**Hand-over note: visit to a road and site marking contractor**

The customer pre-marks roads, car parks and building sites with tape, string and a spray can. He wants a small robot that follows a digital plan by satellite positioning and marks hard ground with an aerosol can. Other contractors want the same; we expect to sell 60 a year.

What it must do:
- Take ordinary 500 ml inverted marking cans: 65 × 200 mm, up to 0.7 kg, one-inch valve cup (rim 32.6 mm), spray head with a 20 mm flange. The valve needs up to 35 N, opens after 1 mm and travels 3 mm. Cans are changed without tools.
- Lines 20 to 40 mm wide, within 30 mm of the plan, in curves too.
- At least 2.5 km/h, and 4.5 hours on a charge.
- Climb 10% ramps, cross 10 mm edges, pass over 25 mm stones.
- Carry a survey antenna: 150 mm across, 375 g, 5/8-11 thread.
- Fit a van bay 550 long, 450 wide and 500 mm high. One person lifts it: 6.5 kg at most with a full can.
- Emergency stop: driving and painting end within 0.3 m on the level. He would also like it to stand still on a 10% ramp afterwards.
- Rain, dust and wheel spray, but no jet washing.
- Rough hands: 100 N pushing the antenna, 100 N down on the can or above a wheel, 150 N on the stop button. A stone may hit the underside with 100 N.

Cost: 4,500 euros a robot, parts and labour, and no more than 10,000 euros of tooling in all.

We assemble and wire in house. Within reach are moulders, foundries, a thermoformer, sheet metal and welding shops, turning and milling shops, resin and powder printers, spring makers, a paint shop and a circuit board assembler.

**Design reasoning**

**Keeping the mark on the plan**

The mark counts, so I place the nozzle first. With two driven wheels steered by their speed difference, the robot turns about the middle of its axle. A nozzle 27 mm behind that point moves 0.5 mm for each degree of heading error. In the nose, 250 mm ahead, the can would be easier to house, but the mark would swing 4.4 mm per degree. So the can stands valve-down in a recess in the tail, 150 mm wide at its mouth, 104 at its wall and 55 deep.

Four driven wheels would do without a castor. But two more tyres and motors weigh 0.79 kg and the castor saves only 0.24. From 5.9 kg with the heaviest can, that makes 6.45 kg before rims and hubs, and the limit is 6.5. I take two wheels and a bought 75 mm castor. It is 97 mm high under a belly at about 52, so it stands in a round well.

The antenna would serve best above the nozzle, but the can must lift out there. The mast goes 112 mm to the right and 32 ahead of the axle, which leaves 19 mm between antenna and can in plan. The price is a 127 mm offset to the nozzle: 2.2 mm per degree of heading error. An inertial sensor on the control board helps to hold the heading.

**Crossing a 10 mm edge**

I estimate the centre of mass, with a 0.7 kg can, at 73 mm ahead of the axle and 132 high. The trailing castor touches the ground 241 ahead, so it carries 30% and each tyre 5.9 × 9.81 × 0.7 / 2 = 20 N.

A 10% ramp with 3% rolling resistance needs 5.9 × 9.81 × 0.13 × 0.0925 / 2 = 0.35 N m a wheel. The edge asks more. It meets both 185 mm tyres √(185 × 10 − 10²) = 42 mm ahead of the axle, where they carry 5.9 × 9.81 × (241 − 73) / (241 − 42) = 49 N between them: 49 × 0.042 / 2 = 1.0 N m a wheel. A 37 mm gear motor with a 70:1 spur gearbox gives 1 N m at 92 rpm, which is 3.2 km/h. It would stall at 2.6 N m, but the castor lifts at about 1.4 a wheel, so the board limits each motor to 2.65 A, or 1.2 N m.

The recess crosses the axle line and leaves 87 mm a side there, less the walls. The 70 mm motors fit there; a longer planetary unit would not.

A hand on the stop button puts about 110 N on the left wheel, about 130 N with its own load. On the bare gearbox shaft, 130 × 36.5 mm is 4.7 N m, or 224 MPa in 6 mm of steel, and the gearbox's bearings would take it all. So each wheel runs on two sealed 10 × 22 × 6 bearings 13 mm apart in a turned housing. The outer one sees 130 × 24.5 / 13 = 245 N, against a static rating of about 1.3 kN. The gearbox gives only torque, through a D-bore in the hub. Two holes in the hub's flange let a driver reach the motor's screws, so a motor comes out without disturbing the bearings.

One 3 mm aluminium channel, laser cut and bent, carries both drives, the battery and the electronics tray. Axle alignment then doesn't depend on the plastic body. A saddle in the tub, 0.5 mm under each motor, catches the twist of a hard knock.

**Pressing a 35 N valve**

A solenoid would shut by itself when power fails, but it draws current for the length of every line, from a budget of 25 W. I choose a sealed standard servo: it draws current too, but the friction in its gears helps to hold. It pulls a 12 mm link, which turns a rocker whose two tines lift the spray head's flange. The tines rise about 4.5 mm: 1.5 of free gap and 3 for the valve, of which I expect play and give to take 0.7. That leaves 2.3, and the valve opens after 1.

The hardest point is where the tines meet the spray head. With the return spring at about 37 N on 17 mm, the servo needs (35 × 28 + 37 × 17) / 43 × 13 = 490 N mm, or 0.5 N m. It is rated at 0.65 and stalls at 2. Both end stops meet the crank, so a stalled servo loads neither the tines nor the valve.

The can's valve cup drops into a funnel that centres the spray head. A sprung latch snaps in behind the rim and takes the valve's thrust; a thumb frees it. Two hook-and-loop straps and a releasable tie steady the can. The cup can be set up or down by 1 mm to a gauge can.

**A shell without moulds**

Moulds for two body halves this size would far exceed 10,000 euros. Thermoformed skins need only cheap tools, but every boss, rib and seat would be glued in. Sintered PA12 needs no tool and grows bosses, ribs and the castor's well in one piece, so tub, cover and mudguards are sintered and painted. Rims, bead rings, neck, collar, cradle, cup and latch are sintered too. Levers and tray are laser-cut 5052; hubs, housings, mast and pins are turned.

The seam lies at axle height, so the complete chassis drops in from above. Ten M3 screws from below close it on a sponge strip. Two sintered shells shrink differently, so the screws pass 4.2 mm holes and float 0.6 mm every way. Each has an O-ring.

The mast is a 16 × 3 mm tube that slides 30 mm in a slit collar. At full height, 100 N acts 141 mm above the clamp: 14.1 N m, or 41 MPa. The thread's core, 39 mm below the hand, sees about 27 MPa before the notch. 6061-T6 yields at about 240.

**Power, stopping and leads**

Run time asks 25 W × 4.5 h = 113 Wh. Eight 4 Ah cells would hold 115 when new, but only 92 when worn to 80%, which lasts 3.7 h. So the 14.4 V pack has 5 Ah cells of the same size: it holds 144 Wh, and 115 when worn. It lies low, ahead of the axle, and is charged in place, which saves a hatch and its seal.

The stop button's first contact cuts the drive supply. The second shorts the motor windings, which brakes the wheels, and hands the servo to a timer that drives it shut. The servo's lead plugs in at the tail, so the spray module comes off as a unit. Leads to the cover have slack for 150 mm of lift, and the antenna cable loops round the mast so that the mast can rise.

**Assembly and service**

Axles are built on the bench and screwed to the chassis; motors, battery and tray follow. The castor goes into the tub, then the chassis, then the wheels. The cover, with mast and switches fitted, is plugged in and closed. Spray module, antenna and can come last. To reach the electronics, can and spray module come off first, then ten screws.

**Against the brief**

The model still lacks the holding brakes, the stone deflectors and a valve drive that shuts without current; creeping, stones, tipping and the dead servo hold up its release.

- Can: the lined saddle is cut to its 65 mm, and the cup leaves 33.2 mm for the 32.6 rim and 21.2 for the 20 mm flange. Latch, straps and tie open by hand. Met as drawn.
- Line width and 30 mm accuracy: to be tested. The nozzle rests 68 mm above ground. On a 10% cross slope the antenna, about 357 mm up, leans 36 mm aside, which alone breaks the 30. The software must take that out with the inertial sensor's tilt, and is still to be written.
- Speed: 3.2 km/h at rated torque, against 2.5. Met.
- Run time: 14.4 × 10 / 25 = 5.8 h by calculation, with a new pack at 25 W. Worn to 80% the pack lasts 14.4 × 10 × 0.8 / 25 = 4.6 h. That is a margin of 2%, so it is to be tested. What brakes or a solenoid draw comes on top, and the pack must then grow to suit, under a higher tray: four more cells don't fit beside the eight.
- Ramp and edge: 0.35 and 1.0 N m against 1.2. The ramp is met by calculation. If the additions bring the robot to 6.5 kg, the edge asks 6.5 × 9.81 × (241 − 73) / (241 − 42) × 0.042 / 2 = 1.13 N m a wheel, and it needs a grip of about 0.5, so it is to be tested at full mass, dry and wet.
- Stones: between the tyres the lowest points are the castor's fork at 28.5 mm, the foot of the spray link at about 31 while it sprays, and the servo's pod at 34. Met for stones that pass between the wheels. Missed for a 25 mm stone right in front of a tyre or the castor's wheel, which can stop the robot. Deflectors must push such stones aside and still clear a 10 mm edge. How low and how slanted they must be, so that a stone slides off and doesn't wedge under them, is to be worked out and tried, as is their hold on the tub; the castor's must also clear its swing.
- Antenna: the mast ends in a 5/8-11 thread, and 16 mm of it enters the antenna. Met.
- Size: about 460 long over the tool lead's loop, 407 wide over the bead rings' screws, 416 high with the mast up, in a bay of 550 × 450 × 500. Met.
- Mass: 5.7 kg with a 0.5 kg can, 5.9 with the heaviest. Met as modelled; brakes, deflectors, a bigger pack and perhaps a solenoid must share the 0.6 kg left, so the sum is to be done again with them.
- Stop within 0.3 m: I expect 0.15; to be tested. Missed if the servo is dead, as the can then sprays on.
- Standing still on a ramp: missed. Without a holding brake it creeps, at an estimated 0.1 m/s on 10%. I left one out to save mass and cost, but each drive needs a brake that a spring shuts when the current goes, for 6.5 × 9.81 × 0.1 × 0.0925 / 2 = 0.3 N m at the wheel; its room and current are to be worked out. Until then the operator must chock it.
- Rain, dust and spray: to be tested.
- Hand loads and the stone: the mast tube holds by calculation; collar, neck, cover, mudguard, cup, stop button seat and servo pod are to be tested. Standing free, the robot can tip long before the antenna sees 100 N: pushed backward with the mast up, at about 5.9 × 9.81 × 73 / 387 = 11 N. Tail skids would gain little: over the line from a tyre to the castor, 101 mm from the centre of mass, it still tips at about 5.9 × 9.81 × 101 / 387 = 15 N. Even at 6.5 kg, 100 N asks for 100 × 387 / (6.5 × 9.81) = 607 mm to every such line, and the van bay is only 550 long. So the robot must survive the fall, antenna and all, which is to be tested. Will that do for the customer?
- Cost: not costed. Before release, quotes and working hours, with brakes, deflectors, the new valve drive and a bigger pack, must be summed against the 4,500 euros, and all tooling against the 10,000. Sintering, laser-cut sheet and bought drives, castor and servo serve it, and no piece needs a mould.

Other weak spots are mine too. The servo's pod and its lead hang exposed under the body. The return spring takes up play but can't be trusted to turn a dead servo shut. The can would then spray on after a stop, so the valve must shut without current: by a servo that tests show the spring can turn back, or by a solenoid with a pack to match. The hub's flange clears the bearing housing by only 0.9 mm, so the lengths in that stack need watching.

design.py (build123d, millimetres) builds the pieces and their assembly, and ends with product, the parts list, where each made piece names the folder of its shop programs. Its other words: bodies: what moves as one, the first standing still; joins: how the copies of a body hold; joints: a tree, each at 0 in the pose drawn; holds_by: the pair that keeps a setting, or hand, or load; flexible: thin and springy; stops: copies that meet at the end of a range; loops: pins that close a linkage; followers: pushed along until they touch; rolls: how it runs on the floor; springs: their two ends; cables: drawn only; order: each copy with the way it comes from, and how far; show: about six seconds of the product at work; along: threaded on before the wire is fixed; in_place: wound, tied or threaded where it sits; yearly: how many are made in a year; spec: the ratings, loads, sizes and flows of such a product; drives: what moves each axis; tools: tool points with their payload. Part 1 of 3:

FILE: design.py
"""A three-wheeled robot that follows a plan by satellite positioning and marks the ground with an aerosol can.

x is to the robot's right, y forward, z up; the origin lies on the ground under the middle of the axle.
"""
import math
from functools import cache

from build123d import *


# ---- Running gear
TYRE_D, TYRE_W, TRACK = 185, 40, 365
AXLE_Z = TYRE_D / 2
CHEVRONS, GROOVE_W, GROOVE_DEPTH, CHEVRON_SWEEP = 36, 3, 3.5, 9
GROOVE_FLANK = 20
CARCASS, INSERT_W = 1.8, 23  # wall of the hollow tyre, and width of the foam in it
BEAD_R, BEAD_Z = 63, 15.5  # the bead's bore, and its outer face from the tyre's middle
BEAD_RIB, BEAD_SET = 2, 1.5  # height of the rim's rib behind each bead, and the bead's thickness when clamped
RIM_D, RIM_LIP, DISH_D = 134, 3, 110
WEB_Z, WEB_T = 0.5, 5  # the web's inner face from the tyre's middle
WINDOWS, WINDOW_RADII, WINDOW_W, WINDOW_PHASE = 9, (32, 50), 13, 18
HUB_SCREW_RADII = (12, 24)
RING_SCREW_R, RING_PHASE = 59.5, -30
RING_SPIGOT = 113  # centres the bead ring in the rim
WHEEL_TURN = 32
MOTOR_X = 146  # the gearbox's face
MOTOR_D, MOTOR_OFFSET, MOTOR_L, GEARBOX_L, MOTOR_RING = 37, 7, 70, 24, 31  # 37D gear motor
MOTOR_CAN, SADDLE_X = 34.5, 97  # the motor's own diameter, and where the tub backs it
MOTOR_SHAFT, SHAFT_FLAT, SHAFT_L, MOTOR_BOSS, BOSS_L = 6, 5.5, 22, 12, 6
BEARING_ID, BEARING_OD, BEARING_W = 10, 22, 6  # two 6900 with lip seals for each wheel
SPACER_L, SPACER_BORE = 7, 10.2
JOURNAL_D, SEAT_D = BEARING_ID + 0.01, BEARING_OD + 0.01  # the turning rings are pressed (m5), the standing rings slide in with grease (H7)
BORE_CLIP_GROOVE, BORE_CLIP_SLOT, BORE_CLIP_T = 23, 1.1, 1  # DIN 472
SNAP_WIRE, SNAP_GROOVE, SNAP_GROOVE_R = 0.8, 9.2, 0.5  # DIN 7993 A10
AXLE_SEAL, SEAL_Z, SEAL_HOLE = (6, 3), 2, 38  # sponge strip round the housing, squeezed by a third
SLEEVE_D, SLEEVE_X = 43, 159  # the halves of this sleeve on tub and cover close on that strip
HOUSING_D, HOUSING_L, HOUSING_FLOOR, HOUSING_RECESS, BEARING_SEAT = 34, 27.6, 4, 19, 6
HOUSING_SPIGOT, HOUSING_SPIGOT_L, SPIGOT_PLAY = 16, 2.5, 0.03
HOUSING_SCREW_R, HOUSING_THREAD, HOUSING_DRILLED = 13.5, 6, 8
HUB_BODY, HUB_FLANGE, HUB_FLANGE_T, SPIGOT_D, SPIGOT_L, ACCESS_D = 13.5, 56, 5.5, 9.8, 2, 8  # the wheel's screws end inside the flange, which runs clear of the housing
HUB_START, D_BORE, HUB_BORE_END = 7, (13.5, 22.5), 25  # from the gearbox's face
HUB_MOUTH, HUB_PILOT, FLAT_PLAY = 6.2, 5, 0.02
CASTOR_Y, CASTOR_H, CASTOR_D, CASTOR_W, CASTOR_TRAIL = 265, 97, 75, 22, 24
CASTOR_PLATE, CASTOR_HOLES, CASTOR_SHEET = 60, 48, 2
WELL_R, WELL_ROOF = 65, 4  # the castor's well

# ---- Body
SIDE, REAR, NOSE, CORNER_R = 153, -22, 342, 5
RECESS_MOUTH, RECESS_HALF, RECESS_Y = 75, 52, 33
COVER_WALL, TUB_WALL, RIB = 2.5, 4, 3
SEAM_GAP = 2
TUB_TOP, COVER_FOOT = AXLE_Z - SEAM_GAP / 2, AXLE_Z + SEAM_GAP / 2
LIP_H, LIP_T, LIP_PLAY, SEAL_T = 6, 2, 0.5, 3  # the square sponge strip lies against the lip and is squeezed by a third
DRAIN_AT, DRAIN_D, LIMBER_Z = (93, 230), 2.5, 62  # weep holes at the tub's lowest points, and the top of the ribs' notches
# Half sections of the skin: y, then (x, z) of keel, chine, hip, waist, shoulder, deck edge, ridge foot and ridge top
SKIN = [
    (-30, (150, 71), (156, 77), (156, 102), (156, 135), (156, 167), (143, 171), (56, 171), (45, 171)),
    (0, (150, 68), (156, 74), (156, 102), (156, 135), (156, 167), (139, 174), (55, 175), (45, 175)),
    (35, (150, 64), (156, 70), (156, 102), (156, 135), (156, 166), (134, 178), (53, 179), (45, 179)),
    (85, (149, 61), (155, 67), (155, 102), (155, 135), (154, 168), (130, 184), (51, 188), (45, 190)),
    (145, (145, 54), (151, 60), (152, 102), (151, 137), (148, 174), (128, 190), (58, 194), (44, 203)),
    (205, (137, 52), (144, 58), (146, 102), (143, 140), (138, 175), (118, 191), (65, 195), (42, 214)),
    (255, (117, 52), (125, 58), (137, 102), (134, 143), (127, 175), (106, 191), (61, 196), (40, 217)),
    (295, (96, 55), (104, 61), (122, 104), (124, 145), (117, 175), (93, 191), (55, 195), (39, 214)),
    (324, (74, 63), (82, 69), (100, 106), (109, 145), (103, 173), (83, 188), (50, 190), (38, 201)),
    (346, (50, 76), (57, 82), (70, 108), (80, 143), (76, 164), (62, 174), (45, 176), (35, 182)),
]
SEAM_PAIRS = ((42, 42, (0, -1)), (137, 38, (1, 0)), (139, 140, (1, 0)), (108, 265, (1, 0)), (52, 328, (0, 1)))  # x, y and the way to the wall
SEAM_SCREWS = [(s * x, y) for x, y, _ in SEAM_PAIRS for s in (-1, 1)]
SEAM_BOSS, SEAM_SEAT = 12, 88
SEAM_HOLE, SEAM_COUNTERBORE = 4.2, 8.5  # each screw floats 0.6 every way, as tub and cover shrink by up to 1 differently
SEAM_SCREW_L, SEAM_WASHER = 10, (7, 0.5)  # M3 with a captive washer that spans the wide hole
SCREW_SEAL, SCREW_SEAL_POCKET, SCREW_SEAL_DEPTH = (4, 2), 8.6, 1.6  # O-ring round each screw that passes the shell, squeezed 20%
CLIPS_AT, CLIP_D, CLIP_BAND, CLIP_REACH = (122, 106, 172), 8, 1.2, 12  # P-clips for the cover's leads
GUARD_R, GUARD_T, GUARD_X, GUARD_ANGLES = 106, 5, (143, 191), (48, 122)
GUARD_SCREWS, GUARD_SCREW_Z = (-8, 54), 152
STOP_AT, STOP_HEAD, STOP_RISE, STOP_TRAVEL, PAD_T = (-99, 17, 178.5), 36, 22, 4, 4
SWITCH_AT, INLET_AT, SOCKET_AT = (-121, REAR, 130), (121, REAR, 130), (92, REAR, 151)
INLET_SCREWS = ((-9.5, 12), (9.5, -12))  # D-size flange
FLANK_LAMP, FLANK_ANGLE, LAMP_SINK = (128, 279, 147), 14, 4
GASKET_T, GASKET_SET = 1.5, 1.2  # the flat gasket under each panel fitting, free and squeezed
HEAD_LAMP = (48, NOSE, 135)
CAMERA_Z, CAMERA_Y, CAMERA_HOLES, WINDOW_D, WINDOW_T = 150, 321, 28, 20, 2
GLAND_AT, VENT_AT = (100, 84, 188), (48, CASTOR_Y, CASTOR_H)
AERIAL_AT, FIN_Y, FIN_Z = (DRAIN_AT[0] + RIB / 2, DRAIN_AT[1], 101), 205, CASTOR_H + 12  # the aerials are stuck on two fins of the tub

# ---- Mast
MAST_X, MAST_Y, MAST_D, MAST_BORE, MAST_TRAVEL = 112, 32, 16, 10, 30
NECK_D, NECK_Z, NECK_H, NECK_TOP_T, NECK_SCREW_R, PILOT_H = 60, 181, 41, 6, 20, 1.5
NECK_PAD, NECK_RIBS = 6, 18  # thickness of the cover under the neck, and depth of its ribs
COLLAR_D, COLLAR_TOP_D, COLLAR_H, CLAMP_AT, CLAMP_W = 53, 43, 24, (-22, 16), 18
CLAMP_NUT = (7, 3.2, 5)  # M4 with nylon insert: across flats, height of the hexagon and over all
COLLAR_SCREWS = ((-13, 13), (13, 13))
ANTENNA_D, ANTENNA_Z, ANTENNA_H = 150, 322, 64
STUD_D, STUD_PITCH, STUD_L, STUD_THREAD, STUD_CHAMFER = 15.875, 25.4 / 11, 22, 26, 1.5  # 5/8-11 UNC survey thread
LOCK_RING, ANTENNA_HOLE = (30, 6), 18  # the antenna is jammed against this ring
CLIP_GROOVE, CLIP_SLOT, CLIP_Z = 15.2, 1.1, 2.5  # DIN 471
SOCKET_TURN = -33  # the way the antenna's TNC socket points

# ---- Spray module
CAN_Y, CAN_D, CAN_Z, CAN_L = -27, 65, 107, 200
CURL_D, CURL_Z, CURL_H, CURL_R, CAN_NECK = 32.6, 89, 3.5, 1.5, 29  # rim of the one-inch valve cup, and the neck behind it
NOZZLE_Z, FLANGE_Z, FLANGE_D, VALVE_TRAVEL, REST_GAP = 68, 76, 20, 3, 1.5
LINER, LINER_Z, LINER_ANGLE = (12, 54, 1), 108, 23  # rubber strips that keep the can from rattling and turning
CRADLE_HALF, CRADLE_Z, CRADLE_SCREWS, CRADLE_SEAT = 24, (98, 175), (113, 156), 28
STRAPS, STRAP_T, SLOT_Y = ((110, 16), (140, 25)), 1.5, 12  # each strap's lower edge and width
TIE_Z, TIE_W, TIE_HEAD, STRAP_END = 169, 2.5, (-29, 4), (4, -6)  # the strap's doubled end reaches these x and y from the can's axis
CUP_Z, CUP_TOP, CUP_D, CUP_FLUTES = 77, 106, 64, 24
CUP_PAD, CUP_SCREWS, CUP_SCREW_Z, CUP_SETTING = (12, 84, 105), (-6, 6), 90, 1  # half width, foot and top of its pad; it is set up or down by 1
CUP_FLOOR, FUNNEL_ANGLE = 81, 55
LATCH_HOLE, LATCH_HALF, LATCH_T, LATCH_TRAVEL, LATCH_PLAY = 34, 23, 3, 2.2, 0.15
LATCH_TAB, LATCH_PIN = (35, 7, 9), (21, -14, 84)  # the thumb tab's inner face, half width and drop; the stop pin's foot
LATCH_SPRING, LATCH_SPRING_Z = (5, 0.5, 11, 16, 7), 87.5  # outside, wire, fitted and free length, coils
SPINE_Y, SPINE_Z = (10, 23), 66
PIVOT, ROCKER_D, ROCKER_EYE, LUG_BORE = (1, 74), 8, 8, 8.05  # y, z
TINE_X, TINE_TIP, CRANK_X, CRANK_T, CRANK_ARM, LINK_T, LINK_W = 6.5, 3.5, 49.5, 5, 9, 3, 8
LUG_T, CROSS_PIN, CROSS_PIN_L, TAIL_L = 6, 2.5, 16, 26
SERVO_X, SERVO_AT, HORN_L, HORN_ANGLE, LINK_L, SERVO_SWING = 76, (30, 46.5), 15, -20, 12, 31
SERVO_L, SERVO_W, SERVO_UP, SERVO_DOWN, SERVO_AX, SERVO_EARS, SERVO_HOLES = 40.4, 20, 10, 26.7, 10.1, 54.5, (49.5, 10)  # standard servo
POD_X, POD_Y, POD_Z, POD_SCREW = 105, (10, 70), (34, 59), (90, 76)
LEAD_Y, BUNDLE = 17, 7  # where the servo's lead leaves the pod, and the tie round lead and post
RETURN_SPRING, SPRING_ARM = (9, 1.1, 15, 22, 5.5), 17  # outside, wire, fitted and free length, coils
PIN_D, PIN_HEAD, PIN_END, PIN_GROOVE, PIN_SLOT, FIT = 3, 5, 1, 2.3, 0.65, 0.05  # link pins with DIN 6799 clips

# ---- Chassis and electronics
CHASSIS_Z, CHASSIS_T, CHASSIS_Y, CHASSIS_HALF, UPRIGHT_Y, UPRIGHT_Z = 69, 3, (50, 160), 128, 90, (78, 110)
UPRIGHT_TIP, UPRIGHT_R = -16, 4
CHASSIS_SCREWS, CHASSIS_SLOT = [(s * x, y) for x, y in ((135, 60), (120, 150)) for s in (-1, 1)], 7  # the slots take up the tub's shrinkage
CHASSIS_PIN, CHASSIS_PIN_D = (0, 66), 6  # centres the chassis in the tub
PILLARS, PILLAR_H = [(s * 106, y) for y in (58, 152) for s in (-1, 1)], 30
BATTERY, PAD_H, BATTERY_STRAPS = (174, 80, 24), 3, (-44, 44)  # 14.4 V pack of eight 21700 cells
BATTERY_Y = CHASSIS_Y[1] - BATTERY[1] / 2
CHASSIS_WINDOWS = [(x, BATTERY_Y, 32, 56) for x in (-66, -22, 22, 66)] + [(x, BATTERY_Y - BATTERY[1] / 2 - 10, 64, 20) for x in BATTERY_STRAPS]
TRAY_T, TRAY_HALF, TRAY_Y, STANDOFF_L, PCB_T = 1.5, 111, (49, 193), 8, 1.6
BOARD_AT, BOARD, BOARD_HOLES = (-42, 121), (104, 140), (94, 130)
BOARD_PLUGS = {"battery": (-44, 44), "left motor": (-24, -63), "right motor": (24, -63), "switch": (-36, 63), "stop": (-22, 63),
               "charger": (-45, -1), "lamps": (-2, 63), "tool": (12, 63), "computer": (31, 63)}
COMPUTER_AT, COMPUTER_HOLES = (48, 80), (58, 49)
RECEIVER_AT, RECEIVER_HOLES = (36, 146), (37, 37)
MODEM_AT, MODEM_HOLES = (82, 146), (34, 42)
TRAY_WINDOWS = [(-42, 88, 76, 48), (-42, 150, 76, 56), (48, 80, 42, 34), (36, 146, 22, 22), (82, 146, 20, 26)]
USB_A, USB_C = ((12, 4.5, 12), (16, 8, 28)), ((8.25, 2.4, 6.65), (12, 6.4, 22))  # width, height and length of shell and grip
COMPUTER_PORTS = ((54.5, -1, 12.4), (54.5, -1, 3.9), (54.5, -19, 12.4))  # mouths, from the middle of the holes and the board's top
USB_GRIP = 0.04
RECEIVER_PORT, MODEM_PORT = (0, 21.5, 1.6), (0, 24, 1.6)

# ---- Holes and fits
M3_CLEAR, M3_SINK, M4_CLEAR, PILOT, LARGE_PILOT, CLINCH_HOLE = 3.4, 6.8, 4.5, 2.3, 2.8, 4.2
END_CHAMFER, GAP = 0.5, 0.3  # the gap is the play against one sintered face; two have twice as much

# ---- Worked out
HUB_FACE = TRACK / 2 + WEB_Z - MOTOR_X
BEARING_SEATS = (BEARING_SEAT, BEARING_SEAT + BEARING_W + SPACER_L)
BORE_CLIP_Z = BEARING_SEATS[1] + BEARING_W
JOURNAL_END = CHASSIS_T + BORE_CLIP_Z
SNAP_Z = CHASSIS_T + BEARING_SEAT - SNAP_WIRE / 2
BORE_FLAT = SHAFT_FLAT - MOTOR_SHAFT / 2 + FLAT_PLAY
MOTOR_HOLES = [(MOTOR_OFFSET + MOTOR_RING / 2 * math.cos(math.radians(a)), MOTOR_RING / 2 * math.sin(math.radians(a))) for a in (150, 210, 30, -30, 90, -90)]
MOTOR_SCREWS = MOTOR_HOLES[2:4]
ACCESS_HOLES = [tuple(Vector(p).rotate(Axis.Z, -45))[:2] for p in MOTOR_SCREWS]
HOUSING_SCREWS = [tuple(Vector(HOUSING_SCREW_R, 0).rotate(Axis.Z, 45 + 90 * k))[:2] for k in range(4)]
HUB_SCREWS = [p for r in HUB_SCREW_RADII for p in ((r, 0), (0, r), (-r, 0), (0, -r))]
COLLAR_Z, MAST_Z = NECK_Z + NECK_H, NECK_Z + PILOT_H
MAST_L = ANTENNA_Z + STUD_L - MAST_Z
HORN_PIN = (SERVO_AT[0] + HORN_L * math.cos(math.radians(HORN_ANGLE)), SERVO_AT[1] + HORN_L * math.sin(math.radians(HORN_ANGLE)))
CRANK_PIN = (HORN_PIN[0], HORN_PIN[1] + LINK_L)
CRANK_HOLES = [((0, 0), ROCKER_D), ((CRANK_PIN[0] - PIVOT[0], CRANK_PIN[1] - PIVOT[1]), PIN_D)]
LINK_HOLES = [((0, 0), PIN_D), ((0, LINK_L), PIN_D)]
LINK_X = CRANK_X + CRANK_T + GAP
HORN_X = LINK_X + LINK_T + GAP
PIN_GRIP = CRANK_T + LINK_T + 2 * GAP
RIGHT_LUG = CRANK_X - GAP - LUG_T
TINES_X = (-TINE_X - CRANK_T, TINE_X)
ROCKER_X = TINES_X[0] - END_CHAMFER
ROCKER_L = CRANK_X + CRANK_T + END_CHAMFER - ROCKER_X
ROCKER_HOLES = [x + CRANK_T / 2 - ROCKER_X for x in (*TINES_X, CRANK_X)]
SPRING_AT = (CRANK_X + CRANK_T / 2, PIVOT[0], PIVOT[1] + SPRING_ARM)
LATCH_Z = CURL_Z + CURL_H
LATCH_SPRING_AT = (LATCH_TAB[0] - LATCH_SPRING[2], CAN_Y, LATCH_SPRING_Z)
CHASSIS_TOP = CHASSIS_Z + CHASSIS_T
BATTERY_Z = CHASSIS_TOP + PAD_H
TRAY_Z = CHASSIS_TOP + PILLAR_H
BOARD_Z = TRAY_Z + STANDOFF_L

UP, DOWN = (Align.CENTER, Align.CENTER, Align.MIN), (Align.CENTER, Align.CENTER, Align.MAX)
CUT = Mode.SUBTRACT
X, Y, Z = Vector(1, 0, 0), Vector(0, 1, 0), Vector(0, 0, 1)


def facing(point, way, x_dir=None):
    """A place whose z points that way."""
    return Location(Plane(origin=point, x_dir=x_dir, z_dir=way))


def rocker_angle(servo):
    """Degrees by which the rocker lifts its tines when the servo has turned that far."""
    horn = Vector(SERVO_AT) + Vector(HORN_L, 0).rotate(Axis.Z, HORN_ANGLE - servo) - Vector(PIVOT)
    crank = Vector(CRANK_PIN) - Vector(PIVOT)
    corner = math.acos((horn.length ** 2 + crank.length ** 2 - LINK_L ** 2) / (2 * horn.length * crank.length))
    return math.degrees(math.atan2(crank.Y, crank.X) - math.atan2(horn.Y, horn.X) - corner)


def corners(centre, pitch):
    return [(centre[0] + i * pitch[0] / 2, centre[1] + j * pitch[1] / 2) for j in (-1, 1) for i in (-1, 1)]


def block(x0, x1, y0, y1, z0, z1, mode=Mode.ADD):
    with Locations((x0, y0, z0)):
        Box(x1 - x0, y1 - y0, z1 - z0, align=Align.MIN, mode=mode)


def barrel(d, z0, z1, mode=Mode.ADD):
    with Locations((0, 0, z0)):
        Cylinder(d / 2, z1 - z0, align=UP, mode=mode)


def lead_in(d, z, way=Z):
    """Chamfers the mouth of a bore that runs that way from z."""
    with Locations(facing((0, 0, z), way)):
        Cone(d / 2 + END_CHAMFER, d / 2, END_CHAMFER, align=UP, mode=CUT)


def bore(d, z0, z1):
    barrel(d, z0, z1, CUT)
    lead_in(d, z0)
    lead_in(d, z1, -Z)


def turned(*outline, mode=Mode.ADD):
    """Revolves an outline of (radius, z) about z."""
    add(Solid.revolve(Face(Wire.make_polygon([(r, 0, z) for r, z in outline])), 360, Axis.Z), mode=mode)


def hexagon(across, z0, z1, mode=Mode.ADD):
    extrude(Face(Wire.make_polygon([(Vector(across / math.sqrt(3), 0, z0)).rotate(Axis.Z, 60 * k) for k in range(6)])), z1 - z0, Z, mode=mode)


def seal_pocket(z):
    barrel(SCREW_SEAL_POCKET, z - SCREW_SEAL_DEPTH, z, CUT)


# Places that several pieces share
SEAM_BOSSES = [facing((s * x, y, 0), Z, (s * u, v, 0)) for x, y, (u, v) in SEAM_PAIRS for s in (-1, 1)]  # x points to the nearest wall
CLIPS = [facing((s * CLIPS_AT[0], *CLIPS_AT[1:]), -Z, -s * X) for s in (-1, 1)]
CLIP_SCREWS = [clip * Pos(CLIP_REACH, 0, 0) for clip in CLIPS]
DRIVES = [facing((s * MOTOR_X, 0, AXLE_Z), s * X, Y) for s in (-1, 1)]
MOTORS = [drive * Rot(0, 0, s * (45 - WHEEL_TURN)) for s, drive in zip((-1, 1), DRIVES)]
HUBS = [motor * Rot(0, 0, 45) for motor in MOTORS]
WHEELS = [hub * Pos(0, 0, TRACK / 2 - MOTOR_X) for hub in HUBS]
TYRES = [facing((s * TRACK / 2, 0, AXLE_Z), X, Y) for s in (-1, 1)]
RING_SCREWS = [Rot(0, 0, RING_PHASE + 90 * k) * Pos(RING_SCREW_R, 0, 0) for k in range(4)]
GUARD_SEATS = [facing((s * SIDE, y, GUARD_SCREW_Z), s * X) for s in (-1, 1) for y in GUARD_SCREWS]
CRADLE_SEATS = [facing((0, RECESS_Y, z), -Y) for z in CRADLE_SCREWS]
LAMPS = [facing((s * FLANK_LAMP[0], *FLANK_LAMP[1:]), (s * X).rotate(Axis.Z, s * FLANK_ANGLE)) * Pos(0, 0, -LAMP_SINK) for s in (-1, 1)]
LAMPS += [facing((s * HEAD_LAMP[0], *HEAD_LAMP[1:]), Y) * Pos(0, 0, -LAMP_SINK) for s in (-1, 1)]
SWITCH, INLET, SOCKET = (facing(at, -Y, X) for at in (SWITCH_AT, INLET_AT, SOCKET_AT))
ON_GASKET = Pos(0, 0, GASKET_SET)
CAMERA = facing((0, CAMERA_Y, CAMERA_Z), Y, X)
CAMERA_SCREWS = corners((0, 0), (CAMERA_HOLES, CAMERA_HOLES))
NECK = Pos(MAST_X, MAST_Y, NECK_Z)
NECK_SCREWS = [Rot(0, 0, a) * Pos(NECK_SCREW_R, 0, 0) for a in (90, 210, 330)]
CLAMP = facing((MAST_X + CLAMP_AT[0], MAST_Y, COLLAR_Z + CLAMP_AT[1]), Y, X)
CASTOR_SCREWS = corners((0, CASTOR_Y), (CASTOR_HOLES, CASTOR_HOLES))
SERVO = facing((SERVO_X, *SERVO_AT), -X, -Y)
SERVO_SCREWS = corners((SERVO_AX - SERVO_L / 2, 0), SERVO_HOLES)
LEAD_POST = facing((POD_X, LEAD_Y + 1.5, SERVO_AT[1]), X, Y)
ROCKER_SWING = rocker_angle(SERVO_SWING)
ROCKER_PINS = [facing((0, 0, z), way) for z, way in zip(ROCKER_HOLES, (Y, Y, X))]  # on the rocker shaft
CUP_SEATS = [facing((x, SPINE_Y[0], CUP_SCREW_Z), Y, X) for x in CUP_SCREWS]
A_PORTS = [Pos(*COMPUTER_AT, BOARD_Z + PCB_T) * facing(port, X, Y) for port in COMPUTER_PORTS]
C_PORTS = [Pos(*at, BOARD_Z + PCB_T) * facing(port, Y, X) for at, port in ((MODEM_AT, MODEM_PORT), (RECEIVER_AT, RECEIVER_PORT))]
BOARD_SCREWS = corners(BOARD_AT, BOARD_HOLES)
MODULE_SCREWS = corners(COMPUTER_AT, COMPUTER_HOLES) + corners(RECEIVER_AT, RECEIVER_HOLES) + corners(MODEM_AT, MODEM_HOLES)


# ---------------------------------------------------------------- Body

def skin_section(k, wall):
    """Section k of the skin, moved in by the wall, square to the surface."""
    ring = lambda row: [Vector(x, 0, z) for x, z in row[1:]] + [Vector(-x, 0, z) for x, z in row[:0:-1]]
    before, after, points, moved = SKIN[max(k - 1, 0)], SKIN[min(k + 1, len(SKIN) - 1)], ring(SKIN[k]), []
    for i, point in enumerate(points):
        first, second = (Y.cross(b - a).normalized() for a, b in ((points[i - 1], point), (point, points[(i + 1) % len(points)])))
        out = (first + second).normalized()
        slope = out.dot(ring(after)[i] - ring(before)[i]) / (after[0] - before[0])
        moved.append(point - out * wall * math.hypot(1, slope) / out.dot(first) + Y * SKIN[k][0])
    return Face(Wire.make_polygon(moved))


@cache
def hull(wall=0):
    """The body's outer form, or the room inside a wall."""
    half = [(RECESS_HALF, RECESS_Y), (RECESS_MOUTH, REAR), (SIDE, REAR), (SIDE, NOSE)]
    with BuildPart() as body:
        loft([skin_section(k, wall) for k in range(len(SKIN))])
        with BuildSketch() as plan:
            Polygon(*half, *[(-x, y) for x, y in half[::-1]], align=None)
            fillet(plan.vertices().filter_by(lambda v: v.Y < NOSE), CORNER_R)
            if wall:
                offset(amount=-wall)
        extrude(amount=ANTENNA_Z, mode=Mode.INTERSECT)
    return body.part


@cache
def seam_outline(wall):
    return section(hull(wall), Plane.XY.offset(TUB_TOP), mode=Mode.PRIVATE).face()


def axle_sleeves():
    with BuildPart() as sleeves:
        with Locations(*DRIVES):
            barrel(SLEEVE_D, SIDE - COVER_WALL - MOTOR_X, SLEEVE_X - MOTOR_X)
    return sleeves.part


def make_tub():
    skin, room, sleeves = hull(), hull(TUB_WALL), axle_sleeves()
    lip_outer, lip_inner = seam_outline(COVER_WALL + LIP_PLAY), seam_outline(COVER_WALL + LIP_PLAY + LIP_T)
    (fin_x, fin_y), (first_rib, second_rib) = DRAIN_AT, (y for _, y, _ in SEAM_PAIRS[2:4])
    with BuildPart() as ribs:  # tie the front bosses and the castor's well to the walls; notches let water through
        for y in (first_rib, second_rib):
            block(-SIDE, SIDE, y - RIB / 2, y + RIB / 2, 0, SEAM_SEAT - 6)
        for s in (-1, 1):
            block(s * 40 - RIB / 2, s * 40 + RIB / 2, first_rib, CASTOR_Y, 0, SEAM_SEAT - 6)
            block(s * fin_x - RIB / 2, s * fin_x + RIB / 2, FIN_Y, second_rib, 0, COVER_FOOT)
            with Locations((s * 70, first_rib), (s * 40, 180), (s * 80, second_rib), (s * fin_x, fin_y)):
                barrel(8, 0, LIMBER_Z, CUT)
        block(-CHASSIS_HALF - 2, CHASSIS_HALF + 2, CHASSIS_Y[0], CHASSIS_Y[1] + 4, CHASSIS_Z - 3, TRAY_Z, CUT)
    with BuildPart() as inside:
        add(room)
        add(ribs.part, mode=CUT)
        with Locations(*SEAM_SCREWS):
            barrel(SEAM_BOSS, 0, COVER_FOOT, CUT)
        with Locations(*CHASSIS_SCREWS, CHASSIS_PIN):
            barrel(14, 0, CHASSIS_Z, CUT)
        with Locations(POD_SCREW):
            barrel(12, 0, CHASSIS_Z - 1, CUT)
        for x in (-SADDLE_X, SADDLE_X):  # a saddle under each motor takes the twist of a knock on its wheel
            block(x - RIB, x + RIB, REAR, RECESS_Y, 0, SEAM_SEAT, CUT)
        with Locations((0, CASTOR_Y)):
            barrel(2 * WELL_R + 2 * RIB, 0, CASTOR_H, CUT)
    with BuildPart() as lip:  # stands inside the cover and sheds water
        with Locations((0, 0, -TUB_WALL)):
            add(extrude(lip_outer, LIP_H + TUB_WALL, Z, mode=Mode.PRIVATE))
            add(extrude(lip_inner, LIP_H + TUB_WALL, Z, mode=Mode.PRIVATE), mode=CUT)
        for x in (-SIDE, SIDE):
            block(x - 10, x + 10, REAR, UPRIGHT_Y + 3, 0, TRAY_Z, CUT)
        with Locations(*SEAM_BOSSES):
            block(-7, 35, -7, 7, TUB_TOP, TRAY_Z, CUT)
    with BuildPart() as tub:
        add(skin)
        add(inside.part, mode=CUT)
        add(sleeves)
        split(bisect_by=Plane.XY.offset(TUB_TOP), keep=Keep.BOTTOM)
        add(lip.part)
        for s in (-1, 1):  # the flanks are thinned, so that the chassis's uprights pass with 1.5 to spare
            with Locations((s * (SIDE - COVER_WALL - 2), (REAR + TUB_WALL + UPRIGHT_Y + 3) / 2, CHASSIS_Z + 5)):
                Box(4, UPRIGHT_Y + 3 - REAR - TUB_WALL, TRAY_Z, align=UP, mode=CUT)
            block(s * fin_x - RIB / 2, s * fin_x + RIB / 2, FIN_Y, 2 * fin_y - FIN_Y, TUB_TOP, FIN_Z)
            with Locations((s * fin_x, fin_y)):
                barrel(DRAIN_D, 0, LIMBER_Z, CUT)
        with Locations((*CHASSIS_PIN, CHASSIS_TOP)):
            barrel(CHASSIS_PIN_D, -CHASSIS_T, 0)
            Cone(CHASSIS_PIN_D / 2, 1, 4, align=UP)
        with Locations(*SEAM_SCREWS):  # the cover's bosses land on these and limit the seal's squeeze
            barrel(SEAM_BOSS, TUB_TOP, COVER_FOOT)
            seal_pocket(COVER_FOOT)
            barrel(SEAM_HOLE, 0, COVER_FOOT, CUT)
            barrel(SEAM_COUNTERBORE, 0, SEAM_SEAT + SEAM_WASHER[1], CUT)
        with Locations((0, CASTOR_Y)):
            barrel(2 * WELL_R + 2 * RIB, TUB_TOP, CASTOR_H + WELL_ROOF)
            barrel(2 * WELL_R, 0, CASTOR_H, CUT)
            with Locations(Rot(0, 0, 45), Rot(0, 0, -45)):
                block(-WELL_R, WELL_R, -RIB, RIB, CASTOR_H, CASTOR_H + 11)
        with Locations(*CASTOR_SCREWS):
            barrel(13, CASTOR_H, CASTOR_H + 12)
            barrel(6, CASTOR_H, CASTOR_H + 10, CUT)
        with Locations(VENT_AT):
            barrel(12.3, 0, WELL_ROOF, CUT)
        with Locations(*CHASSIS_SCREWS):  # a pad under the belly keeps each insert's hole blind
            barrel(14, CHASSIS_Z - 10, CHASSIS_Z - 5)
            barrel(5, CHASSIS_Z - 7, CHASSIS_Z, CUT)
        with Locations(*PILLARS):  # room for the pillars' nuts
            barrel(9, CHASSIS_Z - 3.5, CHASSIS_Z, CUT)
        with Locations(POD_SCREW):
            barrel(12, POD_Z[1], CHASSIS_Z - 5)
            barrel(5, POD_Z[1], POD_Z[1] + 7, CUT)
        with Locations(*DRIVES):
            barrel(SEAL_HOLE, CHASSIS_T, HOUSING_L, CUT)
        with Locations(*[motor * Pos(MOTOR_OFFSET, 0, 0) for motor in MOTORS]):
            barrel(MOTOR_CAN + 1, -MOTOR_L - 1, -GEARBOX_L, CUT)
    return tub.part


def make_cover():
    skin, room, sleeves = hull(), hull(COVER_WALL), axle_sleeves()
    with BuildPart() as inside:
        add(room)
        for k, boss in enumerate(SEAM_BOSSES):  # each boss hangs on a bridge from the wall; two bridges clear the chassis
            foot = UPRIGHT_Z[1] + 2 if k in (2, 3) else COVER_FOOT
            with Locations(boss):
                barrel(SEAM_BOSS, 0, foot + 14, CUT)
                block(0, 35, -3, 3, foot - 1, foot + 14, CUT)
        with Locations(*GUARD_SEATS):
            barrel(10, -9, 0, CUT)
        for x in (-SIDE, SIDE):  # the wall is doubled behind the mudguards
            block(x - 2 * COVER_WALL, x + 2 * COVER_WALL, REAR, GUARD_SCREWS[1] + 14, GUARD_SCREW_Z - 14, NECK_Z, CUT)
        with Locations(*[NECK * Rot(0, 0, a) for a in (0, 200, 270)]):  # ribs lead the mast's moment into three walls
            block(NECK_D / 2 - 3, 65, -RIB / 2, RIB / 2, -NECK_RIBS, 0, CUT)
        with Locations(*CLIP_SCREWS):
            barrel(9, -20, 0, CUT)
        with Locations(*CRADLE_SEATS):
            barrel(12, -9, 0, CUT)
        block(-RIB, RIB, RECESS_Y, RECESS_Y + 14, TRAY_Z, COLLAR_Z, CUT)  # backs the spray module
        with Locations(*LAMPS):
            barrel(36, -PAD_T, 10, CUT)
        with Locations(SOCKET):  # the wall is thicker where the plug levers on it
            barrel(44, -PAD_T, 0, CUT)
        with Locations(INLET):
            with Locations(*INLET_SCREWS):
                barrel(8, -10, 0, CUT)
        with Locations(CAMERA):
            barrel(WINDOW_D + 6, NOSE - CAMERA_Y - WINDOW_T - 2, NOSE, CUT)
            with Locations(*CAMERA_SCREWS):
                barrel(6, 0, NOSE, CUT)
    with BuildPart() as cover:
        add(skin)
        add(inside.part, mode=CUT)
        add(sleeves)
        split(bisect_by=Plane.XY.offset(COVER_FOOT), keep=Keep.TOP)
        for s in (-1, 1):  # where the tub has no lip, a skirt hangs over the seam and sheds the tyre's spray
            with BuildSketch(Plane.XZ.offset(-UPRIGHT_Y - 5)):
                skirt = ((-1, 0), (LIP_PLAY, 0), (LIP_PLAY, -SEAM_GAP - LIP_H), (LIP_PLAY + LIP_T, -SEAM_GAP - LIP_H), (LIP_PLAY + LIP_T, 2), (-1, 7))
                Polygon(*[(s * (SIDE + x), COVER_FOOT + z) for x, z in skirt[::s]], align=None)
            extrude(amount=UPRIGHT_Y + 5 - SLEEVE_D / 2 - LIP_PLAY, dir=-Y)
        with Locations(*SEAM_SCREWS):
            barrel(4, COVER_FOOT, COVER_FOOT + 7, CUT)
        with Locations(*DRIVES):
            barrel(SEAL_HOLE, CHASSIS_T, HOUSING_L, CUT)
        with Locations(*GUARD_SEATS):
            barrel(4, -7, 0, CUT)
        with Locations(*CLIP_SCREWS):
            barrel(LARGE_PILOT, -9, 0, CUT)
        with Locations(*CRADLE_SEATS):  # pilots for the spray module
            barrel(10, 0, 2)
            barrel(5, -6.5, 2, CUT)
        with Locations(NECK):
            barrel(NECK_D, -NECK_RIBS, 0)
            barrel(NECK_D + 2 * GAP, 0, NECK_H, CUT)
            barrel(NECK_D - 8, -NECK_RIBS, -NECK_PAD, CUT)
            barrel(2 * NECK_SCREW_R - SEAM_BOSS - 2 * GAP, 0, PILOT_H)
            with Locations(*NECK_SCREWS):
                barrel(M4_CLEAR, -NECK_PAD, 0, CUT)
                seal_pocket(0)
        for at, hole in ((STOP_AT, 16.2), (GLAND_AT, 12.3)):
            with Locations(at):
                barrel(hole + 15, -7, 0)
                barrel(hole + 11, -12, -PAD_T, CUT)  # room for the nut's spanner
                barrel(hole, -PAD_T, 0, CUT)
        with Locations(*LAMPS):
            barrel(29, 0, 12, CUT)
            barrel(20.3, -PAD_T, 0, CUT)
        for place, hole in ((SWITCH, 20), (INLET, 24), (SOCKET, 16.2)):
            with Locations(place):
                barrel(hole, -11, 0, CUT)
        with Locations(INLET):
            with Locations(*INLET_SCREWS):
                barrel(PILOT, -8.5, 0, CUT)
        with Locations(CAMERA):
            barrel(WINDOW_D + 2 * GAP, NOSE - CAMERA_Y - WINDOW_T, NOSE, CUT)
            barrel(15, 0, NOSE, CUT)
            with Locations(*CAMERA_SCREWS):
                barrel(1.7, 0, 7, CUT)
    return cover.part


@cache
def seam_seals():
    """The sponge strip on the tub's rim, rear and front; the bearing housings part it."""
    outer, inner = seam_outline(0), seam_outline(SEAL_T)
    with BuildPart() as seal:
        extrude(outer, SEAL_T, Z)
        extrude(inner, SEAL_T, Z, mode=CUT)
        for x in (-SIDE, SIDE):
            block(x - 8, x + 8, -SEAL_HOLE / 2, SEAL_HOLE / 2, 0, TRAY_Z, CUT)
    return seal.solids().sort_by(Axis.Y)


def make_rear_seal():
    return seam_seals()[0]


def make_front_seal():
    return seam_seals()[1]


@cache
def make_right_mudguard():
    skin, sector = hull(), [Vector(2 * GUARD_R, 0).rotate(Axis.Z, a) for a in GUARD_ANGLES]
    with BuildPart() as guard:
        for radius, edge in ((GUARD_R, GUARD_X[1]), (GUARD_R + 1, SIDE)):  # the blade, and a raised band along its inner edge
            with BuildSketch(Plane.YZ.offset(GUARD_X[0])):
                with Locations((0, AXLE_Z)):
                    Circle(radius)
                    Circle(GUARD_R - GUARD_T, mode=CUT)
                    Polygon((0, 0), *sector, align=None, mode=Mode.INTERSECT)
            extrude(amount=edge - GUARD_X[0])
        with BuildSketch(Plane.YZ.offset(SIDE)):  # the post behind the window
            with Locations((REAR + 2, GUARD_SCREW_Z)):
                Rectangle(6, 43, align=Align.MIN)
        extrude(amount=GUARD_X[0] + 2 - SIDE)
        with Locations((0, 0, GAP)):
            add(skin, mode=CUT)
        with BuildSketch(Plane.YZ.offset(SIDE)):  # the web that is screwed to the body
            with Locations((REAR + 2, GUARD_SCREW_Z - 12)):
                Rectangle(88, 65, align=Align.MIN)
            with Locations((REAR + 8, 168)):
                Rectangle(58, 40, align=Align.MIN, mode=CUT)
            with Locations((0, AXLE_Z)):
                Circle(GUARD_R - 1, mode=Mode.INTERSECT)
            with Locations(*[(y, GUARD_SCREW_Z) for y in GUARD_SCREWS]):
                Circle(M3_CLEAR / 2, mode=CUT)
        extrude(amount=GUARD_T)
    return guard.part


def make_left_mudguard():
    right = make_right_mudguard()
    with BuildPart() as guard:
        mirror(right, Plane.YZ)
    return guard.part


def make_camera_window():  # glued into the nose
    with BuildPart() as window:
        barrel(WINDOW_D, 0, WINDOW_T)
    return window.part


# ---------------------------------------------------------------- Chassis, drives and wheels

def deck_holes():
    with BuildSketch() as holes:
        for x, y, w, h in CHASSIS_WINDOWS:
            with Locations((x, y)):
                RectangleRounded(w, h, CORNER_R)
        with Locations(*CHASSIS_SCREWS):
            SlotOverall(CHASSIS_SLOT, M4_CLEAR)
        with Locations(*PILLARS):
            Circle(M3_CLEAR / 2)
        with Locations(CHASSIS_PIN):
            Circle(CHASSIS_PIN_D / 2 + GAP)
    return holes.sketch


def make_chassis():  # one channel carries both motors, the battery and the tray
    rear, front = CHASSIS_Y
    outer, holes = MOTOR_X + CHASSIS_T, deck_holes()
    with BuildPart() as chassis:
        with BuildSketch(Plane.XZ.offset(-UPRIGHT_Y)):
            with Locations((0, CHASSIS_Z)):
                RectangleRounded(2 * outer, 100, 2 * CHASSIS_T, align=(Align.CENTER, Align.MIN))
            with Locations((0, CHASSIS_TOP)):
                RectangleRounded(2 * MOTOR_X, 100, CHASSIS_T, align=(Align.CENTER, Align.MIN), mode=CUT)
            split(bisect_by=Plane.XZ.offset(-UPRIGHT_Z[0]), keep=Keep.TOP)
        extrude(amount=UPRIGHT_Y - rear)
        with BuildSketch(Plane.XY.offset(CHASSIS_Z)) as deck:
            with Locations((0, (rear + front) / 2)):
                Rectangle(2 * CHASSIS_HALF, front - rear)
            fillet(deck.vertices().group_by(Axis.Y)[-1], CORNER_R)
        extrude(amount=CHASSIS_T)
        for x in (-outer, MOTOR_X):
            with BuildSketch(Plane.YZ.offset(x)) as upright:
                with Locations((UPRIGHT_TIP, UPRIGHT_Z[0])):
                    Rectangle(UPRIGHT_Y - UPRIGHT_TIP, UPRIGHT_Z[1] - UPRIGHT_Z[0], align=Align.MIN)
                fillet(upright.vertices().filter_by(lambda v: v.X < 0 or v.Y > AXLE_Z), UPRIGHT_R)
            extrude(amount=CHASSIS_T)
        extrude(Pos(0, 0, CHASSIS_Z) * holes, CHASSIS_T, Z, mode=CUT)
        with Locations(*[drive * Pos(0, 0, CHASSIS_T) for drive in DRIVES]):
            Hole(HOUSING_SPIGOT / 2, CHASSIS_T)
        with Locations(*[motor * Pos(*p, CHASSIS_T) for motor in MOTORS for p in MOTOR_SCREWS], *[drive * facing((*p, 0), -Z) for drive in DRIVES for p in HOUSING_SCREWS]):
            CounterSinkHole(M3_CLEAR / 2, M3_SINK / 2, CHASSIS_T, 90)
    return chassis.part


def make_bearing_housing():  # its two bearings carry the wheel, so the gearbox gives only torque; its pilot bore centres the gearbox
    with BuildPart() as housing:
        barrel(HOUSING_D, 0, HOUSING_L)
        barrel(HOUSING_SPIGOT - SPIGOT_PLAY, -HOUSING_SPIGOT_L, 0)
        barrel(MOTOR_BOSS, -HOUSING_SPIGOT_L, HOUSING_FLOOR, CUT)
        barrel(HOUSING_RECESS, HOUSING_FLOOR, HOUSING_L, CUT)
        barrel(SEAT_D, BEARING_SEAT, HOUSING_L, CUT)
        chamfer(housing.edges().group_by(Axis.Z)[0] + housing.edges().group_by(Axis.Z)[-1], END_CHAMFER)
        barrel(BORE_CLIP_GROOVE, BORE_CLIP_Z, BORE_CLIP_Z + BORE_CLIP_SLOT, CUT)
        with Locations(*HOUSING_SCREWS):
            barrel(3, 0, HOUSING_THREAD, CUT)
            barrel(2.5, 0, HOUSING_DRILLED, CUT)
    return housing.part


def make_bearing_spacer():  # stands between the inner rings, so that the hub is pressed in without load on the balls
    with BuildPart() as spacer:
        barrel(HUB_BODY, 0, SPACER_L)
        barrel(SPACER_BORE, 0, SPACER_L, CUT)
    return spacer.part


def make_hub():  # a broached D-bore carries the torque and slides on the motor's shaft; a driver reaches the motor's screws through the flange
    mouth, pilot = HUB_MOUTH / 2, HUB_PILOT / 2
    with BuildPart() as hub:
        barrel(JOURNAL_D, HUB_START, JOURNAL_END)
        barrel(HUB_BODY, JOURNAL_END, HUB_FACE)
        barrel(HUB_FLANGE, HUB_FACE - HUB_FLANGE_T, HUB_FACE)
        barrel(SPIGOT_D, HUB_FACE, HUB_FACE + SPIGOT_L)
        chamfer(hub.edges().group_by(Axis.Z)[0] + hub.edges().group_by(Axis.Z)[-1], END_CHAMFER)
        with Locations((0, 0, SNAP_Z)):
            Torus(SNAP_GROOVE / 2 + SNAP_GROOVE_R, SNAP_GROOVE_R, mode=CUT)
        turned((0, HUB_START), (mouth + 0.3, HUB_START), (mouth, HUB_START + 0.3), (mouth, D_BORE[0]), (pilot, D_BORE[0] + 0.6 * (mouth - pilot)),
               (pilot, HUB_BORE_END), (0, HUB_BORE_END + 0.6 * pilot), mode=CUT)
        with BuildSketch(Plane.XY.offset(D_BORE[0])):
            Circle(MOTOR_SHAFT / 2)
            with Locations((0, BORE_FLAT)):
                Rectangle(MOTOR_SHAFT, 1, align=(Align.CENTER, Align.MIN), mode=CUT)
        extrude(amount=D_BORE[1] - D_BORE[0], mode=CUT)
        with Locations((0, 0), *HUB_SCREWS):
            barrel(3, HUB_BORE_END, HUB_FACE + SPIGOT_L, CUT)
        with Locations(*ACCESS_HOLES):
            barrel(ACCESS_D, JOURNAL_END, HUB_FACE, CUT)
    return hub.part


def make_rim():
    dish, web = DISH_D / 2, WEB_Z + WEB_T
    with BuildPart() as rim:
        turned((0, WEB_Z), (BEAD_R - 6, WEB_Z), (BEAD_R - 3, WEB_Z - 3), (BEAD_R - 3, -BEAD_Z - RIM_LIP), (RIM_D / 2, -BEAD_Z - RIM_LIP), (RIM_D / 2, -BEAD_Z),
               (BEAD_R, -BEAD_Z), (BEAD_R, BEAD_Z), (dish, BEAD_Z), (dish - 2, web), (0, web))
        for s in (-1, 1):  # each bead is clamped against one of these ribs
            turned((BEAD_R, s * INSERT_W / 2), (BEAD_R + BEAD_RIB, s * INSERT_W / 2), (BEAD_R + BEAD_RIB, s * (BEAD_Z - BEAD_SET)), (BEAD_R, s * (BEAD_Z - BEAD_SET)))
        barrel(RING_SPIGOT + 2 * GAP, BEAD_Z - RIM_LIP - GAP, BEAD_Z, CUT)
        barrel(SPIGOT_D + GAP, WEB_Z, WEB_Z + SPIGOT_L + GAP, CUT)
        lead_in(SPIGOT_D + GAP, WEB_Z)
        with BuildSketch(Plane.XY.offset(WEB_Z)):
            with PolarLocations(0, WINDOWS, WINDOW_PHASE):
                Polygon((WINDOW_RADII[0], 0), (WINDOW_RADII[1], -WINDOW_W / 2), (WINDOW_RADII[1], WINDOW_W / 2), align=None)
            with Locations((0, 0), *HUB_SCREWS):
                Circle(M3_CLEAR / 2)
        extrude(amount=WEB_T, mode=CUT)
        with Locations(*RING_SCREWS):
            barrel(PILOT, BEAD_Z - 12, BEAD_Z, CUT)
    return rim.part

def make_bead_ring():
    with BuildPart() as ring:
        barrel(RIM_D, 0, RIM_LIP)
        barrel(RING_SPIGOT, -RIM_LIP, 0)
        chamfer(ring.edges().group_by(Axis.Z)[0], END_CHAMFER)
        barrel(DISH_D, -RIM_LIP, RIM_LIP, CUT)
        chamfer(ring.edges().group_by(Axis.Z)[-1], 0.8)
        with Locations(*RING_SCREWS):
            barrel(3.2, 0, RIM_LIP, CUT)
    return ring.part


# ---------------------------------------------------------------- Mast

def make_neck():
    with BuildPart() as neck:
        barrel(NECK_D, 0, NECK_H)
        fillet(neck.edges().group_by(Axis.Z)[-1], 2.5)
        barrel(NECK_D - 6, 0, NECK_H - NECK_TOP_T, CUT)
        bore(MAST_D + GAP, NECK_H - NECK_TOP_T, NECK_H)
        with Locations(*NECK_SCREWS):
            barrel(SEAM_BOSS, 0, 12)
            block(0, NECK_D / 2 - NECK_SCREW_R - 2, -3, 3, 0, 12)
            barrel(5, 0, 8, CUT)
        with Locations(*COLLAR_SCREWS):
            barrel(3.2, NECK_H - NECK_TOP_T, NECK_H, CUT)
        block(NECK_SCREW_R, NECK_D, 0, 5, 0, 3, CUT)  # drains the rain that runs down the mast
    return neck.part


def make_collar():
    with BuildPart() as collar:
        Cone(COLLAR_D / 2, COLLAR_TOP_D / 2, COLLAR_H, align=UP)
        fillet(collar.edges().group_by(Axis.Z)[-1], 2)
        block(CLAMP_AT[0] - 7, 0, -CLAMP_W / 2, CLAMP_W / 2, CLAMP_AT[1] - 8, COLLAR_H)
        bore(MAST_D + GAP, 0, COLLAR_H)
        block(-COLLAR_D, COLLAR_TOP_D / 2 - 4, -0.8, 0.8, 0, COLLAR_H, CUT)  # the slit; only the front jaw is screwed to the neck
        with Locations(facing((CLAMP_AT[0], 0, CLAMP_AT[1]), Y, X)):
            barrel(M4_CLEAR, -CLAMP_W, CLAMP_W, CUT)
            barrel(10, CLAMP_W / 2, COLLAR_D, CUT)
            barrel(10, -COLLAR_D, -CLAMP_W / 2, CUT)
        with BuildSketch(Plane.XZ.offset(CLAMP_W / 2)):  # the nut's pocket
            with Locations(CLAMP_AT):
                RegularPolygon((CLAMP_NUT[0] + GAP) / 2, 6, major_radius=False)
        extrude(amount=-CLAMP_NUT[1], mode=CUT)
        with Locations(*COLLAR_SCREWS):
            barrel(PILOT, 0, 9, CUT)
    return collar.part


def make_mast():
    with BuildPart() as mast:
        barrel(MAST_D, 0, MAST_L - STUD_THREAD)
        barrel(STUD_D, MAST_L - STUD_THREAD, MAST_L)
        chamfer(mast.edges().group_by(Axis.Z)[-1], STUD_CHAMFER)
        chamfer(mast.edges().group_by(Axis.Z)[0], END_CHAMFER)
        barrel(MAST_D, CLIP_Z, CLIP_Z + CLIP_SLOT, CUT)
        barrel(CLIP_GROOVE, CLIP_Z, CLIP_Z + CLIP_SLOT)
        barrel(MAST_BORE, 0, MAST_L, CUT)
    return mast.part


# ---------------------------------------------------------------- Spray module

def make_cradle():
    (low, top), (front, back), (spring_d, _, spring_l, *_) = CRADLE_Z, SPINE_Y, RETURN_SPRING
    with BuildPart() as cradle:
        with BuildSketch(Plane.YZ):  # the saddle
            Polygon((-2, low), (RECESS_Y, low), (RECESS_Y, top), (8, top), (-2, top - 10), align=None)
        extrude(amount=CRADLE_HALF, both=True)
        with Locations((0, CAN_Y)):
            barrel(CAN_D + 2 * LINER[2], low, top, CUT)
        for z, width in (*STRAPS, (TIE_Z, TIE_W)):
            block(-CRADLE_HALF, CRADLE_HALF, SLOT_Y, SLOT_Y + 3, z - 0.5, z + width + 0.5, CUT)
        for x in (-14.5, 14.5):  # cored from the back
            block(x - 6.5, x + 6.5, SLOT_Y + 6, RECESS_Y, low + 3, top - 3, CUT)
        block(-CUP_PAD[0], RIGHT_LUG + LUG_T, front, back, SPINE_Z, low)  # the spine, and the channel that guides the cup
        block(-CUP_PAD[0] - GAP, CUP_PAD[0] + GAP, CAN_Y, front, low, CUP_PAD[2] + CUP_SETTING, CUT)
        with BuildSketch(Plane.XY.offset(POD_Z[1])):  # a post in the recess's corner and a bridge over the linkage carry the pod
            Polygon((RIGHT_LUG - 12, front + 1), (RECESS_HALF + 8, front + 1), (RECESS_HALF, RECESS_Y - 3), (RIGHT_LUG - 12, RECESS_Y - 3), align=None)
        extrude(amount=PIVOT[1] + 6 - POD_Z[1])
        block(RIGHT_LUG - 12, SERVO_X + 12, front + 1, SERVO_AT[0] + 6, POD_Z[1], POD_Z[1] + 4)
        block(RIGHT_LUG - 12, SERVO_X + 12, front + 1, back, POD_Z[1], POD_Z[1] + 5.5)
        block(LINK_X, SERVO_X + 12, front + 1, SERVO_AT[0] + 6, POD_Z[1] - 2, POD_Z[1])
        # Both stops meet the crank, so that a stalled servo does not load shaft, tines or valve
        block(RIGHT_LUG - 12, LINK_X, front + 4, SERVO_AT[0] + 6, CRANK_PIN[1] + CRANK_ARM / 2, POD_Z[1])
        block(RIGHT_LUG - 6, SPRING_AT[0] + 6.2, front - 2, SPRING_AT[1] + spring_l + 2, SPRING_AT[2] - 7, PIVOT[1] + TAIL_L + 1)
        chamfer(cradle.edges(Select.LAST).filter_by(Axis.Z).sort_by(Axis((0, 0, 0), X + Y))[-1], 1.5)  # the spring's seat clears the recess's slanted wall
        block(RIGHT_LUG - 6, SPRING_AT[0] + 3, front, back, SPINE_Z, PIVOT[1] + TAIL_L + 1)
        with Locations(Pos(0, *PIVOT) * Rot(-ROCKER_SWING, 0, 0)):
            block(RIGHT_LUG, SPRING_AT[0] + 6.2, 0, 6, TAIL_L - 4, TAIL_L + 1)
        for x0, x1 in ((GAP - TINE_X, TINE_X - GAP), (RIGHT_LUG, RIGHT_LUG + LUG_T)):  # one lug stands between the tines, one beside the crank; reamed in line
            with BuildSketch(Plane.YZ.offset(x0)):
                with Locations(PIVOT):
                    Circle(ROCKER_EYE)
                    Rectangle(front, 2 * ROCKER_EYE, align=(Align.MIN, Align.CENTER))
            extrude(amount=x1 - x0)
            with Locations(facing((0, *PIVOT), X)):
                bore(LUG_BORE, x0, x1)
        with BuildSketch(Plane.YZ.offset(SERVO_X)):  # the servo's pod, and its ear under the tub
            with Locations((POD_Y[0], POD_Z[0])):
                RectangleRounded(POD_Y[1] - POD_Y[0], POD_Z[1] - POD_Z[0], 2, align=Align.MIN)
        extrude(amount=POD_X - SERVO_X)
        fillet(cradle.faces().sort_by(Axis.X)[-1].edges(), 1.5)
        block(POD_SCREW[0] - 8, POD_SCREW[0] + 8, POD_Y[1] - 3, POD_SCREW[1] + 7, POD_Z[1] - 4, POD_Z[1])
        with Locations(POD_SCREW):
            barrel(M4_CLEAR, POD_Z[0], POD_Z[1], CUT)
        with Locations(SERVO):
            block(SERVO_AX - SERVO_L - GAP, SERVO_AX + GAP, -SERVO_W / 2 - GAP, SERVO_W / 2 + GAP, -SERVO_DOWN - 0.5, 0, CUT)
            block(SERVO_AX, SERVO_AX + 6, -2, 2, SERVO_X - POD_X, 0, CUT)  # the lead's way
            with Locations(*SERVO_SCREWS):
                barrel(LARGE_PILOT, -12, 0, CUT)
        with Locations(LEAD_POST):  # the lead is tied to this post
            barrel(BUNDLE, 0, 5)
            barrel(BUNDLE + 2, 5, 6.5)
            block(-BUNDLE, 0.5, -BUNDLE, BUNDLE, 0, 6.5, CUT)
        with Locations(*CRADLE_SEATS):
            barrel(10 + 2 * GAP, 0, 2, CUT)
            lead_in(10 + 2 * GAP, 0)
            barrel(M4_CLEAR, 0, RECESS_Y, CUT)
            barrel(8.5, RECESS_Y - CRADLE_SEAT, RECESS_Y, CUT)
        with BuildSketch(Plane.XZ.offset(-back)):  # the cup is set to a gauge can in these slots
            with Locations(*[(x, CUP_SCREW_Z) for x in CUP_SCREWS]):
                SlotCenterToCenter(2 * CUP_SETTING, M4_CLEAR, rotation=90)
        extrude(amount=back - front, mode=CUT)
        with Locations(facing(SPRING_AT, Y)):
            barrel(spring_d + 1, 0, spring_l, CUT)
    return cradle.part


def make_cup():
    """The can's valve cup sits in its funnel, which first centres the spray head over the tines; z is the can's axis."""
    r, h, pad, (half, foot, top) = CUP_D / 2, CUP_TOP - CUP_Z, SPINE_Y[0] - CAN_Y, CUP_PAD
    socket, guide, slope = CURL_D / 2 + GAP, FLANGE_D / 2 + 2 * GAP, math.radians(FUNNEL_ANGLE)
    funnel = lambda x: CURL_Z + CURL_R - CURL_R / math.cos(slope) + (x - CURL_D / 2 + CURL_R) * math.tan(slope)
    roof = LATCH_Z + LATCH_T + LATCH_PLAY
    with BuildPart() as cup:
        with BuildSketch(Plane.XZ) as wall:
            Polygon((0, 0), (r - 3, 0), (r, 12), (r, h), (0, h), align=None)
            fillet(wall.vertices().filter_by(lambda v: v.Y == 0 and v.X > 20), 5)
        revolve(axis=Axis.Z)
        with BuildSketch(Plane.XZ):
            Polygon((r - 3.8, 0), (r + 1, 0), (r + 1, h - 10), (r - 0.8, h - 10), (r - 0.8, 12), align=None)
        flute = extrude(amount=0.8, both=True, mode=Mode.PRIVATE)
        with PolarLocations(0, CUP_FLUTES):
            add(flute, mode=CUT)
        with Locations((0, 0, -CUP_Z)):
            block(-half, half, pad - 14, pad, foot, top)
            turned((0, CUP_Z), (21, CUP_Z), (19, CUP_FLOOR), (guide, CUP_FLOOR), (guide, funnel(guide)), (socket, funnel(socket)), (socket, LATCH_Z - 1),
                   (socket + 2, LATCH_Z + 1), (socket + 2, roof + 0.9), (r - 7, roof + 5), (r - 2, CUP_TOP - 1), (r - 2, CUP_TOP), (0, CUP_TOP), mode=CUT)
            block(TINES_X[0] - 1.5, 22, PIVOT[0] - CAN_Y - ROCKER_EYE - 4, pad, CUP_Z, foot, CUT)  # the rocker's window; the lifted tines clear it with the cup set low
            with Locations((-LATCH_TRAVEL - 1, 0)):  # the latch's slot
                barrel(2 * (LATCH_HALF + GAP), LATCH_Z - GAP, roof, CUT)
                block(0, CUP_D, -LATCH_HALF - GAP, LATCH_HALF + GAP, LATCH_Z - GAP, roof, CUT)
            with Locations(LATCH_PIN[:2]):
                barrel(CROSS_PIN, CUP_Z, CUP_TOP, CUT)
            with Locations(facing((LATCH_SPRING_AT[0], 0, LATCH_SPRING_Z), X)):
                barrel(LATCH_SPRING[0] + 2 * GAP, 0, r, CUT)
        with Locations(*[Pos(0, -CAN_Y, -CUP_Z) * seat for seat in CUP_SEATS]):
            barrel(5, -8, 0, CUT)
    return cup.part


def make_latch():
    """Springs in behind the rim of the valve cup and takes the valve's thrust. The can cams it aside on its way in; a thumb on the tab frees the can."""
    (tab, half, drop), r, lead = LATCH_TAB, LATCH_HOLE / 2, LATCH_T - 0.8
    with BuildPart() as latch:
        with BuildSketch():
            with Locations((-1, 0)):
                Circle(LATCH_HALF)
                Rectangle(tab, 2 * LATCH_HALF, align=(Align.MIN, Align.CENTER))
            Circle(CUP_D / 2, mode=Mode.INTERSECT)
            Rectangle(tab + LATCH_T, 2 * half, align=(Align.MIN, Align.CENTER))
            with Locations((LATCH_PIN[0] + LATCH_TRAVEL / 2, LATCH_PIN[1])):
                Rectangle(CROSS_PIN + LATCH_TRAVEL, CROSS_PIN + 2 * GAP, mode=CUT)
        extrude(amount=LATCH_T)
        block(tab, tab + LATCH_T, -half, half, -drop, 0)
        with Locations(facing((tab, 0, LATCH_SPRING_Z - LATCH_Z), -X)):
            barrel(3.4, 0, 3)
        with Locations((LATCH_TRAVEL, 0)):
            turned((0, 0), (r, 0), (r, LATCH_T - lead), (r + lead, LATCH_T), (0, LATCH_T), mode=CUT)
    return latch.part


def tine_outline():
    """Corners of a tine's flat as (x, y, radius), from the rocker shaft."""
    e, tip, top = ROCKER_EYE, CAN_Y - PIVOT[0] - TINE_TIP, FLANGE_Z - REST_GAP - PIVOT[1]
    return [(e, -e, 6), (e, e, 6), (-e, e, 5), (-e, top, 2), (tip, top, TINE_TIP), (tip, 2 - e, 2), (-e, -e, 10)]
